**Kick-off: spring divider for machinists**

Toolroom fitters and apprentices need a spring divider to scribe circles on steel, step off equal spaces and carry a distance from a rule to the work. Our dealers expect 8,000 a year.

**In use**
- Any span from points touching to 200 mm. At 200 mm each point must stand within 35° of square to the work, so that it bites.
- Closed, the points meet within 0.1 mm.
- A fitter sets it to 0.1 mm against a rule with thumb and finger, using no more than 5 N. There must be no play in the setting.
- Closed to 200 mm takes less than a minute.
- It is twirled from the top with one hand. It must not spread when pressed down with 20 N at full span.
- It marks bare steel up to 250 HB.
- It lasts 10,000 full-range settings.

**Size and surroundings**
- Closed, it lies in the existing tool-chest pocket: 270 mm long, 90 mm wide, 22 mm deep.
- At most 110 g, since it is spun between the fingertips.
- Indoor workshops, with oil, damp hands and swarf. Any finish must stay on and must not upset the fits.

**Cost**

Factory cost of €10 or less, assembled and oiled.

**Making**

We are a mid-sized hand-tool maker. We have turning, milling, presswork, cold heading, thread rolling, grinding, heat treatment, surface finishing, welding and assembly, and regular suppliers of forgings, castings, mouldings, fasteners, springs, plating, bar, strip and packaging.

Please come back with a layout, the sums behind it and an honest list of what falls short.

---

**1. What the brief asks of the legs**

A 200 mm span puts each point 100 mm off the centre line. To lean no more than 35°, a leg must be at least 100 / sin 35° = 174 mm long. I take 200 mm, which gives 30°. A 150 mm leg would lean 42°. With 43 mm of tool above the pivot, a 230 mm leg would be too long for the pocket.

Pressing down with 20 N puts 10 N on each point. At full span that is 10 × 100 = 1,000 N mm trying to spread each leg. This is the main load on the setting.

**2. A screw holds the span**

A stiff friction joint is cheapest, but it would have to hold 1,000 N mm and still creep by 0.1 mm under the fingers. A screw across the legs does both, with a spring opening the legs against it.

The screw joins two swivelling posts, 35.5 mm below the pivot and 5 mm either side of the centre line. At 200 mm the posts are 44.2 mm apart, so the nut travels 34.2 mm. With M4 × 0.7 that is 49 turns.

- Posts 70 mm down would need 98 turns, and a screw that makes the closed tool about 113 mm wide.
- Posts 20 mm down would move the points about 8 mm a turn at full span, which is too coarse.

Here a turn moves the points 3.9 mm near closed and 4.3 mm at 200 mm. On a 13 mm nut, 0.1 mm of span is at least 0.95 mm of rim. A 20 mm nut would be finer, but the tool would then stand 23 mm high in a 22 mm pocket.

**3. The spring goes round the top**

A coil spring on the screw would be simple. But closed, the two 7 mm posts have only 3 mm between them, and the spring would have to follow them for 34 mm. A C-shaped bow above the pivot has room.

The bow's ends pinch the legs at notches 1.70 mm above the pivot and 6.38 mm off the centre line. Level with the pivot, the pinch would have no lever to open closed legs. At 10 mm above it, the hooks would have to follow 12 mm of closing by full span, too much for a bow this small. As placed, they follow 3.4 mm, and the lever grows from 1.7 to 4.7 mm as the bow relaxes.

I estimate the pinch at 158 N closed, 120 N at 100 mm and 50 N at 200 mm, still to be tested. At 100 mm the nut carries 120 × 3.24 / 33.1 = 12 N.

**4. A joint without a pin**

A pinned joint needs half-lapped legs to bring them into one plane, and the bow would still be needed. Since the bow already presses the legs inward, they can rock on a loose spool. Each leg has a V seat that bears on the 5 mm waist along two lines and takes up its own wear. The 11 mm flanges keep the legs in plane, in a groove 0.03 mm wider than a leg.

**5. Legs: one shape, used twice**

Both legs are one C45 part, turned over for the other side. That saves a die and serves the cost aim. They are 3 mm strip ground to 2.9 mm. The pair weighs about 1,400 mm² × 2.9 mm × 2 × 7.85 g/cm³ = 64 g. Legs 4 mm thick would take the tool to about 116 g, over the limit.

With 20 N on the tool, bending at the post hole is 10 N × 78 mm / 35 mm³ = 22 MPa. The legs taper from about 90 mm below the pivot, which keeps it under 25 MPa down to the ground facets. Inner edges stand 0.8 mm off the centre line at the pivot and run to it at the point, so only the points touch. Horns bevelled at 36° clear each other at the 35.6° end of swing.

The blank has a blunt end. Hole, seat, notch and tip are milled in one set-up, which ties them together. Only the point is hardened, to 50–55 HRC. Faces, inner edge and point are then ground.

**6. Bow: stress decides its shape**

The bow is spring steel strip, 1.3 mm thick and 26 mm outside. Closed, the crown carries 158 × 22.45 = 3,550 N mm. The handle's slot leaves 12.9 mm of the 14.5 mm width, so the stress is 3,550 / (12.9 × 1.3² / 6) = about 975 MPa. The strip narrows to 7 mm at its ends as the moment falls. The slot is an ellipse, 4.4 mm along the strip and 1.6 mm across, which takes little width and raises the edge stress less than a round hole.

It is pierced, lanced and blanked soft, then hooked, curled, hardened and tempered. At each end a tongue hooks into the leg's notch, between two ears 3.05 mm apart that straddle the leg. Black oxide suits it: plating could embrittle steel stressed this high.

**7. Small parts**

- **Spool:** C45, turned, hardened and ground in the groove.
- **Handle:** C10C, 5.2 × 18.5 mm, knurled. An oval tenon keys it in the slot and is peened inside the bow.
- **Posts:** C10C, from one turned shape. One is tapped M4, the other drilled 4.3 mm. Their hollow tails roll over without swelling the shank.
- **Screw:** 23MnB4 wire, necked, thread-rolled and hardened, with an M3 end for the stop ball.
- **Washer, nut and ball:** 11SMnPb30, turned. The 5.5 mm washer holds the nut's rim away from the leg; without it the rim would strike the leg's edge at about 140 mm span.

All these are blackened except the posts, which stay bright. Black oxide is too thin to affect the threads. Strip, bar, wire, grease, oil and thread locker are bought; no finished parts are.

**8. Assembly**

1. Rivet one post into each leg and check that both swivel.
2. Peen the handle into the bow.
3. Grease the seats and lay the legs round the spool.
4. Swing the legs open, spread the bow over the horns and let it into the notches. Over closed legs it would be overstretched.
5. Hold the legs closed, pass the screw through the guide post and bond it into the anchor post.
6. Add the washer and nut, then bond the ball against the screw's shoulder.
7. Run the full travel, check the points and oil the tool.

**9. Check against the brief**

| Target | Verdict |
|---|---|
| Span 0–200 mm | Met: the nut meets the ball at 233 mm |
| Lean within 35° at 200 mm | Met: 30° |
| Points meet within 0.1 mm | **Missed**: the groove lets each point stand 0.6 mm aside, and a side push above about 0.14 N is enough by itself |
| Set to 0.1 mm | To be tested; at least 0.95 mm of rim movement |
| Finger force up to 5 N | To be tested; estimated at 2 N |
| No play | To be tested; the bow keeps one thread flank loaded, but only up to the inward push given below |
| Under a minute | To be tested; 49 turns, or squeeze the legs and spin the nut |
| Twirled with one hand | To be tested; the knurled handle is keyed to the bow, but can rock |
| 20 N press | To be tested; it adds 1,000 / 28.2 = 35 N to the screw. Each leg also bends outward by at least 5 × 164³ / (3 × 210,000 × 165) = 0.2 mm: the buyer must allow that, or the legs must be wider |
| Marks 250 HB steel | To be tested; points at 50–55 HRC |
| 10,000 settings | To be tested; the slot's edge decides, and its peak stress, above the 975 MPa, must be worked out first |
| Pocket 270 × 90 × 22 mm | Met: 243 × 79 × 19.5 mm |
| 110 g | Met: about 92 g |
| Workshop use, finish | To be tested; black oxide or bright steel, oiled |
| €10 | Not costed; to be worked out for 8,000 a year before release; served by the shared leg and post shapes and the joint without a pin |

**Weak spots, all but the last still open**

- **Side play.** The groove's 0.03 mm over about 10 mm of flange lets each point stand 0.03 × 200 / 10 = 0.6 mm aside. This one isn't mine to accept: before release, either the buyer finds meeting within 0.1 mm at rest enough and the tolerances are shown to give it, or joint, legs and weight limit must all change. A closer joint alone is no cure, as 1 N aside bends a leg of 8.7 × 2.9 mm by 1 × 200³ / (3 × 210,000 × 8.7 × 2.9³ / 12) = 0.7 mm, so that 0.1 / 0.7 = 0.14 N is enough for a miss, and 4 mm legs are already too heavy. None of these changes is in the model yet: it still has the loose spool joint and the 2.9 mm legs.
- **Inward push.** Only the bow resists closing. Without friction, a point gives way at 158 × 1.70 / 200 = 1.3 N closed and about 2 N at 100 mm. Holding 3 N over the whole span would take 3 N × 200 mm = 0.6 J; this bow stores about 0.4 J. The buyer must say what inward push a setting has to stand; if it is more, the bow must be stronger.
- **Handle.** A push across the plane of the legs can rock it a few degrees, most easily at wide spans. If that spoils the twirl, the ears must fit the leg more closely than their 0.15 mm of play.
- **Past 200 mm.** The bow has little load left near the ball, so the last 33 mm is reserve.

design.py (build123d, millimetres) builds the pieces and their assembly, and ends with product, the parts list, where each made piece names the folder of its shop programs. Its other words: bodies: what moves as one, the first standing still; joins: how the copies of a body hold; joints: a tree, each at 0 in the pose drawn; holds_by: the pair that keeps a setting, or hand, or load; stops: copies that meet at the end of a range; loops: pins that close a linkage; springs: their two ends; order: each copy with the way it comes from, and how far; show: about six seconds of the product at work; stands: false if it is held, hung or bolted down; set: formed after fitting; flexes: a piece that bends as the hinge; yearly: how many are made in a year; spec: the ratings, loads, sizes and flows of such a product.

FILE: design.py
"""Spring divider, 200 mm, flat legs. The pivot is the z axis; the points lie toward -x."""
from math import asin, atan2, cos, degrees, exp, hypot, pi, radians, sin, sqrt, tan

from build123d import *


# Leg
LEG_L = 200
LEG_T = 2.9  # 3 mm strip, ground on both faces
LEG_BACK = 9.5  # centre line to outer edge
LEG_GAP = 0.8  # centre line to inner edge at the pivot; the points touch
TAPER_AT, TAPER_BLEND = 90, 300
POINT_L, POINT_W = 5.5, 2  # length of the ground facets, and width where they start
HORN_ANGLE, HORN_R = 36, 0.5
HORN_RISE = 0.4  # of the bevel at the pivot, so that the horns clear each other fully open
SEAT_ANGLE, SEAT_R = 60, 1.6  # square V seat, turned so that both flanks bear on the spool at every span
NOTCH_FLANK, NOTCH_OPEN = 66, 112  # the notch's flanks to the centre line: on the horn's side, and on the point's
NOTCH_R, LIP_R = 0.85, 4  # its root, which holds both corners of the bow's hook, and its lip
POST_X, POST_Y = -35.5, 5
POST_HOLE = 3.5

# Spool
SPOOL_D, FLANGE_T = 11, 1.6
WAIST_D = 5
GROOVE_W = LEG_T + 0.03

# Bow: it pinches the notches hardest with the points closed, and is still preloaded with the nut at the ball.
BOW_D, BOW_T = 26, 1.3
BOW_W, BOW_END_W = 14.5, 7  # widened at the crown, which has the slot and the greatest moment
BOW_TAPER = 58  # degrees from the crown, in which it does most of its narrowing
BOW_X = 11.8
CURL, EAR_L = 119, 6.8  # degrees that it is round on each side of the crown, and the straight ends beyond
RECESS_W = LEG_T + 0.15  # between the ears, which run on the leg as lanced and hardened
HOOK_AT, HOOK_R, HOOK_ANGLE, HOOK_L = 1.3, 6, 39, 1.4  # flat, bend and tip of the tongue between the ears, along its middle
BOW_FREE = 19  # degrees that the free bow is curled further
SLOT_L, SLOT_W = 4.4, 1.6  # in the crown: an ellipse along the strip, which raises the stress least

# Handle
HANDLE_D, HANDLE_L = 5.2, 18.5
HANDLE_LAND = 1  # plain, at each end of the knurl
TENON_W, TENON_T = SLOT_L - 0.2, SLOT_W - 0.1  # oval, which keys it in the slot
TENON_L = 3.7  # before peening
PEEN_D, PEEN_H = 4.5, 0.8  # its rivet head, inside the bow

# Posts
POST_D, POST_H = 7, 8.5
SCREW_H = POST_H / 2
SHANK_D, SHANK_L = POST_HOLE - 0.1, LEG_T + 0.1  # shoulder and rivet head take the tilt before the shank does
TAIL_D, TAIL_BORE, TAIL_L = 3, 2.2, 1.7  # hollow, so that it rolls over at a third of the load that would swell the shank
ROLL_D, ROLL_H = 4.8, 0.4  # the tail as rolled
GUIDE_HOLE = 4.3

# Adjuster: ISO metric M4 x 0.7
THREAD, PITCH, TAP_DRILL = 4, 0.7, 3.3
SCREW_L, SCREW_BACK = 66.5, 2.5  # SCREW_BACK: how far it passes the anchor post's axis
STUD, STUD_PITCH, STUD_DRILL = 3, 0.5, 2.5  # ISO metric M3 end of the screw, for the ball
STUD_L, NECK_D = 4, 2.7  # with a plain neck one pitch long
WASHER_D, WASHER_NOSE, WASHER_L, WASHER_CONE = 7.5, 5.5, 5.5, 3.5
NUT_D, NUT_RIM, HUB_D, HUB_L, HUB_R = 13, 2.5, 6.3, 3, 0.8
BALL_D, BALL_FLAT = 7.5, 3  # BALL_FLAT: centre to seat face
BALL_TAP, BALL_DRILL = 4.8, 5.6  # depths of thread and hole
MOUTH_D, MOUTH_L = 3.1, 0.6  # clears the screw's neck, so that the ball seats on the shoulder

EDGE = 0.3  # chamfer of turned rims
KNURL_PITCH, KNURL_ANGLE, KNURL_DEPTH = 0.8, 30, 0.15  # DIN 82 RGV 0.8 diamond knurl, on handle and nut
KNURL_FILL = 0.9  # of the pitch, which each hollow takes


def polar(length, angle):
    return Vector(length, 0).rotate(Axis.Z, angle)


MID = BOW_W / 2  # height of the legs' middle plane
BOW_R = (BOW_D - BOW_T) / 2
EAR_TIP = polar(BOW_R, CURL) + polar(EAR_L, CURL + 90)
HOOK_CENTRE = polar(BOW_R - HOOK_R, CURL) + polar(HOOK_AT, CURL + 90)
HOOK_SINK = sqrt(NOTCH_R**2 - (BOW_T / 2) ** 2)  # of the hook's tip, past the centre of the notch's root
NOTCH = Vector(BOW_X, 0) + HOOK_CENTRE + Vector(HOOK_R, HOOK_L - HOOK_SINK).rotate(Axis.Z, CURL + HOOK_ANGLE)
HORN_X = (LEG_BACK - HORN_RISE) / tan(radians(HORN_ANGLE))
NUT_L = HUB_L + NUT_RIM
SCREW_Z = MID + LEG_T / 2 + SCREW_H
SCREW_Y = POST_Y + SCREW_BACK
WASHER_Y = -POST_Y - POST_D / 2
NUT_Y = WASHER_Y - WASHER_L
BALL_Y = SCREW_Y - SCREW_L
TRAVEL = NUT_Y - NUT_L - BALL_Y
SWING = degrees(asin((POST_Y + TRAVEL / 2) / hypot(POST_X, POST_Y)) - atan2(POST_Y, -POST_X))  # of each leg
UP = (Align.CENTER, Align.CENTER, Align.MIN)
DOWN = (Align.CENTER, Align.CENTER, Align.MAX)


def near(shape, *point):
    return shape.vertices().sort_by_distance(Vector(*point))[0]


def bow_width(angle):
    """Of the strip, so many degrees from the crown."""
    return BOW_END_W + (BOW_W - BOW_END_W) * exp(-(angle / BOW_TAPER) ** 2)


def knurl(d, start, end):
    """The hollows of a diamond knurl on the diameter d, in staggered rows along z."""
    count, step = round(pi * d / KNURL_PITCH), KNURL_PITCH / 2 / tan(radians(KNURL_ANGLE))
    rows = int((end - start) / step) - 1
    with BuildPart() as hollow:
        with BuildSketch(Plane.YZ.offset(d / 2)) as diamond:
            wide, long = KNURL_FILL * KNURL_PITCH / 2, KNURL_FILL * step
            Polygon((wide, 0), (0, long), (-wide, 0), (0, -long), align=None)
        loft([diamond.sketch.face(), Vertex(d / 2 - KNURL_DEPTH, 0, 0)])
    return [Location((0, 0, (start + end) / 2 + (row - (rows - 1) / 2) * step), (k + row / 2) * 360 / count) * hollow.part
            for row in range(rows) for k in range(count)]


def make_leg():
    """Flat leg with seat, horn, notch, post hole and a point of three facets; turned over, it is the other leg."""
    horn = (HORN_X, LEG_BACK)
    with BuildPart() as leg:
        with BuildSketch() as outline:
            Polygon((-LEG_L, 0), (0, LEG_GAP), (0, HORN_RISE), horn, (-TAPER_AT, LEG_BACK), (POINT_L - LEG_L, POINT_W), align=None)
            fillet(near(outline, -TAPER_AT, LEG_BACK), TAPER_BLEND)
            fillet(near(outline, *horn), HORN_R)
            RectangleRounded(WAIST_D, WAIST_D, SEAT_R, rotation=SEAT_ANGLE, mode=Mode.SUBTRACT)
            # The flank on the horn's side holds the bow's hook at every span; the other one gives it room to rock.
            half = (NOTCH_OPEN - NOTCH_FLANK) / 2
            root = NOTCH - polar(NOTCH_R / sin(radians(half)), NOTCH_FLANK + half)
            with BuildSketch(mode=Mode.SUBTRACT) as notch:
                Polygon(root, root + polar(LEG_BACK, NOTCH_FLANK), root + polar(LEG_BACK, NOTCH_OPEN), align=None)
                fillet(near(notch, root), NOTCH_R)
            fillet(near(outline, NOTCH.X + NOTCH_R, LEG_BACK), LIP_R)
            with Locations((POST_X, POST_Y)):
                Circle(POST_HOLE / 2, mode=Mode.SUBTRACT)
        extrude(amount=LEG_T / 2, both=True)
        with BuildSketch(Plane.XZ):
            Polygon((-LEG_L, 0), (2 * POINT_L - LEG_L, LEG_T), (-LEG_L, LEG_T), align=None)
            mirror(about=Plane.XZ)
        extrude(amount=LEG_BACK, both=True, mode=Mode.SUBTRACT)
    return leg.part


def make_spool():
    """Fulcrum: the legs rock on its waist, between its flanges."""
    with BuildPart() as spool:
        Cylinder(SPOOL_D / 2, GROOVE_W + 2 * FLANGE_T)
        chamfer(spool.edges().filter_by(GeomType.CIRCLE), EDGE)
        with BuildSketch():
            Circle(SPOOL_D)
            Circle(WAIST_D / 2, mode=Mode.SUBTRACT)
        extrude(amount=GROOVE_W / 2, both=True, mode=Mode.SUBTRACT)
    return spool.part


def make_bow():
    """C-spring as fitted; at each end two ears straddle the leg, and the tongue between them hooks into its notch."""
    with BuildPart() as bow:
        with BuildSketch():
            with BuildLine():
                curl = ThreePointArc(polar(BOW_R, -CURL), (BOW_R, 0), polar(BOW_R, CURL))
                mirror(Line(curl @ 1, EAR_TIP), about=Plane.XZ)
            trace(line_width=BOW_T)
        extrude(amount=BOW_W, both=True)
        for angle in range(-165, 166, 15):  # the tapered edges, square to the strip
            with BuildSketch(Plane.XZ.rotated((0, 0, angle))):
                with Locations((BOW_R, 0)):
                    Rectangle(BOW_R, bow_width(angle))
        loft(mode=Mode.INTERSECT)
        with BuildSketch():
            with Locations(HOOK_CENTRE + polar(HOOK_R, CURL)):
                Rectangle(2 * BOW_T, EAR_L, rotation=CURL, align=(Align.CENTER, Align.MIN))
            mirror(about=Plane.XZ)
        extrude(amount=RECESS_W / 2, both=True, mode=Mode.SUBTRACT)
        with BuildSketch():
            with BuildLine():
                bend = CenterArc(HOOK_CENTRE, HOOK_R, CURL, HOOK_ANGLE)
                PolarLine(bend @ 1, HOOK_L, direction=bend % 1)
            trace(line_width=BOW_T)
            mirror(about=Plane.XZ)
        extrude(amount=RECESS_W / 2, both=True)
        with BuildSketch(Plane.YZ):
            Ellipse(SLOT_L / 2, SLOT_W / 2)
        extrude(amount=BOW_D, mode=Mode.SUBTRACT)
    return bow.part


def make_handle(peened=True):
    """Knurled peg; its shoulder is at z = 0, and its oval tenon is peened over inside the bow."""
    with BuildPart() as handle:
        if peened:
            Cylinder(PEEN_D / 2, BOW_T + PEEN_H, align=DOWN)
            fillet(handle.edges().sort_by(Axis.Z)[0], EDGE)
            with BuildSketch(Plane.YZ):
                with Locations((0, -BOW_D / 2)):
                    Circle(BOW_D / 2 - BOW_T)
            extrude(amount=PEEN_D, both=True, mode=Mode.INTERSECT)
        with BuildSketch():
            Ellipse(TENON_W / 2, TENON_T / 2, rotation=90)
        extrude(amount=-(BOW_T + PEEN_H if peened else TENON_L))
        Cylinder(HANDLE_D / 2, HANDLE_L, align=UP)
        chamfer(handle.edges().sort_by(Axis.Z)[-1], 2 * EDGE)
        add(knurl(HANDLE_D, HANDLE_LAND, HANDLE_L - HANDLE_LAND), mode=Mode.SUBTRACT)
    return handle.part


def post(cross_hole, peened=True):
    """Swivel post, standing on z = 0: a shoulder rivet whose hollow tail is rolled over behind the leg."""
    with BuildPart() as body:
        Cylinder(POST_D / 2, POST_H, align=UP)
        chamfer(body.edges().sort_by(Axis.Z)[-1], EDGE)
        Cylinder(SHANK_D / 2, SHANK_L, align=DOWN)
        with Locations((0, 0, -SHANK_L)):
            if peened:
                Cylinder(ROLL_D / 2, ROLL_H, align=DOWN)
                fillet(body.edges().sort_by(Axis.Z)[0], EDGE)
            else:
                Cylinder(TAIL_D / 2, TAIL_L, align=DOWN)
            Cylinder(TAIL_BORE / 2, TAIL_L, align=DOWN, mode=Mode.SUBTRACT)
        with BuildSketch(Plane.XZ):
            with Locations((0, SCREW_H)):
                Circle(cross_hole / 2)
        extrude(amount=POST_D, both=True, mode=Mode.SUBTRACT)
    return body.part


def make_anchor_post():
    return post(THREAD)


def make_guide_post():
    return post(GUIDE_HOLE)


def make_screw():
    """M4 from the anchor post, at z = 0, to the shoulder that the ball seats on."""
    with BuildPart() as screw:
        Cylinder(THREAD / 2, SCREW_L, align=UP)
        with Locations((0, 0, SCREW_L)):
            Cylinder(NECK_D / 2, STUD_PITCH, align=UP)
        with Locations((0, 0, SCREW_L + STUD_L)):
            Cylinder(STUD / 2, STUD_L - STUD_PITCH, align=DOWN)
        rims = screw.edges().filter_by(GeomType.CIRCLE).sort_by(Axis.Z)
        chamfer([rims[0], rims[-1]], EDGE)
    return screw.part


def make_washer():
    """Conical thrust collar; its nose, at z = 0, bears on the guide post."""
    with BuildPart() as washer:
        with BuildSketch(Plane.XZ) as section:
            bore, rim = GUIDE_HOLE / 2, WASHER_D / 2
            Polygon((bore, 0), (WASHER_NOSE / 2, 0), (rim, WASHER_CONE), (rim, WASHER_L), (bore, WASHER_L), align=None)
            chamfer(near(section, rim, WASHER_L), 2 * EDGE)
        revolve(axis=Axis.Z)
    return washer.part


def make_nut():
    """Thumb wheel with a knurled rim; its hub, at z = 0, bears on the washer."""
    with BuildPart() as nut:
        with BuildSketch(Plane.XZ) as section:
            bore, hub, rim = THREAD / 2, HUB_D / 2, NUT_D / 2
            Polygon((bore, 0), (hub, 0), (hub, HUB_L), (rim, HUB_L), (rim, NUT_L), (bore, NUT_L), align=None)
            chamfer([near(section, *p) for p in ((hub, 0), (rim, HUB_L), (rim, NUT_L))], EDGE)
            fillet(near(section, hub, HUB_L), HUB_R)
        revolve(axis=Axis.Z)
        add(knurl(NUT_D, HUB_L, NUT_L), mode=Mode.SUBTRACT)
    return nut.part


def make_ball():
    """End stop of the nut, tapped blind from its flat at z = 0."""
    with BuildPart() as ball:
        with Locations((0, 0, BALL_FLAT)):
            Sphere(BALL_D / 2)
        split(bisect_by=Plane.XY)
        Cylinder(MOUTH_D / 2, MOUTH_L, align=UP, mode=Mode.SUBTRACT)
        Cylinder(STUD / 2, BALL_TAP, align=UP, mode=Mode.SUBTRACT)
        Cylinder(STUD_DRILL / 2, BALL_DRILL, align=UP, mode=Mode.SUBTRACT)
    return ball.part


def on_screw(y):
    return Location((POST_X, y, SCREW_Z), (90, 0, 0))


if __name__ == "__main__":
    leg = make_leg()
    assembly = Compound(children=[
        Location((0, 0, MID)) * leg,  # Leg-1
        Location((0, 0, MID), (180, 0, 0)) * leg,  # Leg-2
        Location((0, 0, MID)) * make_spool(),  # Spool-1
        Location((BOW_X, 0, MID)) * make_bow(),  # Bow-1
        Location((BOW_X + BOW_D / 2, 0, MID), (0, 90, 0)) * make_handle(),  # Handle-1
        Location((POST_X, POST_Y, MID + LEG_T / 2)) * make_anchor_post(),  # Anchor post-1
        Location((POST_X, -POST_Y, MID + LEG_T / 2)) * make_guide_post(),  # Guide post-1
        on_screw(SCREW_Y) * make_screw(),  # Screw-1
        on_screw(WASHER_Y) * make_washer(),  # Washer-1
        on_screw(NUT_Y) * make_nut(),  # Nut-1
        on_screw(BALL_Y) * make_ball(),  # Ball-1
    ])

BLACK = "blackened steel"
RIVET_STEEL, FREE_STEEL = "cold-heading steel C10C", "free-cutting steel 11SMnPb30"
TURN = 360 * TRAVEL / PITCH  # degrees of the nut, from closed to the ball
SPAN_SWING = 30  # of each leg, for the rated span of 200 mm
SPAN_TURN = 720 * (-POST_X * sin(radians(SPAN_SWING)) + POST_Y * cos(radians(SPAN_SWING)) - POST_Y) / PITCH
RISE = NOTCH.rotate(Axis.Z, -SPAN_SWING).X - NOTCH.X  # of the head, as the notches swing in
POLE = polar(RISE / 2 / sin(radians(SPAN_SWING / 2)), 90 + SPAN_SWING / 2)  # of the head's turn and rise, on the far leg


def thread(male, start, end, d=THREAD, pitch=PITCH):
    return {"male": male, "d": d, "pitch": pitch, "from": start, "to": end}


product = {
    "name": "Spring divider, 200 mm",
    "yearly": 8000,
    "pieces": {
        "Leg": {"folder": "leg", "material": "steel C45", "finish": "ground steel"},
        "Spool": {"folder": "spool", "material": "steel C45", "finish": BLACK},
        "Bow": {"folder": "bow", "material": "spring steel", "finish": BLACK},
        "Handle": {"folder": "handle", "material": RIVET_STEEL, "finish": BLACK, "set": True},
        "Anchor post": {"folder": "anchor_post", "material": RIVET_STEEL, "finish": "bright steel", "set": True,
                        "threads": [thread(False, [0, -POST_D / 2, SCREW_H], [0, POST_D / 2, SCREW_H])]},
        "Guide post": {"folder": "guide_post", "material": RIVET_STEEL, "finish": "bright steel", "set": True},
        "Screw": {"folder": "screw", "material": "bolt steel 23MnB4", "finish": BLACK,
                  "threads": [thread(True, [0, 0, 0], [0, 0, SCREW_L]),
                              thread(True, [0, 0, SCREW_L + STUD_PITCH], [0, 0, SCREW_L + STUD_L], STUD, STUD_PITCH)]},
        "Washer": {"folder": "washer", "material": FREE_STEEL, "finish": BLACK},
        "Nut": {"folder": "nut", "material": FREE_STEEL, "finish": BLACK, "threads": [thread(False, [0, 0, 0], [0, 0, NUT_L])]},
        "Ball": {"folder": "ball", "material": FREE_STEEL, "finish": BLACK, "threads": [thread(False, [0, 0, MOUTH_L], [0, 0, BALL_TAP], STUD, STUD_PITCH)]},
    },
    "bodies": {
        "far leg": ["Leg-1", "Spool-1"],  # the spool is only trapped between both legs, and can roll
        "near leg": ["Leg-2"],
        "head": ["Bow-1", "Handle-1"],
        "screw": ["Anchor post-1", "Screw-1", "Ball-1"],
        "nut": ["Nut-1"],
        "guide": ["Guide post-1", "Washer-1"],  # the washer is loose on the screw, and only pressed on the post
    },
    "joins": [["Handle-1", "Bow-1", "stake"],
              ["Screw-1", "Anchor post-1", "glue"], ["Ball-1", "Screw-1", "glue"]],  # thread locker
    "joints": [
        # The bow rocks in both notches and keeps itself midway between the legs; here it is turned to that place
        {"name": "bow", "type": "hinge", "on": "far leg", "moves": "head", "at": [POLE.X, POLE.Y, MID], "axis": [0, 0, 1], "range": [0, SWING],
         "flexes": "Bow-1"},
        {"name": "legs", "type": "hinge", "on": "far leg", "moves": "near leg", "at": [0, 0, MID], "axis": [0, 0, 1], "range": [0, 2 * SWING]},
        {"name": "anchor", "type": "hinge", "on": "far leg", "moves": "screw", "at": [POST_X, POST_Y, MID], "axis": [0, 0, 1], "range": [0, SWING]},
        {"name": "nut", "type": "screw", "on": "screw", "moves": "nut", "at": [POST_X, NUT_Y, SCREW_Z], "axis": [0, -1, 0], "pitch": PITCH, "range": [0, TURN],
         "holds_by": ["Nut-1", "Washer-1"]},
        # The nut turns on the washer; squeezing the legs slides the guide post along the screw, away from both
        {"name": "thrust", "type": "hinge", "on": "nut", "moves": "guide", "at": [POST_X, NUT_Y, SCREW_Z], "axis": [0, -1, 0]},
    ],
    "loops": [{"between": ["guide", "near leg"], "at": [POST_X, -POST_Y, MID], "axis": [0, 0, 1]}],
    "stops": [{"joint": "nut", "at": 0, "between": ["Leg-1", "Leg-2"]}, {"joint": "nut", "at": TURN, "between": ["Nut-1", "Ball-1"]}],
    "springs": [{"copy": "Bow-1", "from": ["far leg", [NOTCH.X, NOTCH.Y, MID]], "to": ["near leg", [NOTCH.X, -NOTCH.Y, MID]]}],
    "order": [
        {"put": ["Leg-1"]},
        {"put": ["Anchor post-1"], "from": [0, 0, 1], "travel": 10},
        {"put": ["Spool-1"], "from": [0, -1, 0], "travel": 15},
        {"group": "near", "steps": [{"put": ["Leg-2"]}, {"put": ["Guide post-1"], "from": [0, 0, 1], "travel": 10}]},
        {"put": ["@near"], "from": [0, -1, 0], "travel": 15},
        {"group": "head", "steps": [{"put": ["Bow-1"]}, {"put": ["Handle-1"], "from": [1, 0, 0], "travel": 10}]},
        # The bow goes on with the legs swung open and the horns together; over closed legs it would be overstretched
        {"put": ["@head"], "from": [1, 0, 0], "travel": 20},
        {"put": ["Screw-1"], "from": [0, -1, 0], "travel": 25},
        {"put": ["Washer-1"], "from": [0, -1, 0], "travel": 60},
        {"put": ["Nut-1"], "from": [0, -1, 0], "travel": 55},
        {"put": ["Ball-1"], "from": [0, -1, 0], "travel": 10},
    ],
    "show": [{"move": {"nut": SPAN_TURN, "bow": SPAN_SWING}, "seconds": 3.5}, {"move": {"nut": 0, "bow": 0}, "seconds": 2.5}],
    "stands": False,  # held by its handle
    # The rated span; the nut runs on to 71 degrees and 233 mm.
    "spec": {"size": [243, None, None], "work": [{"drive": "nut", "by": "finger", "out": "legs", "travel": 2 * SPAN_SWING}]},
}
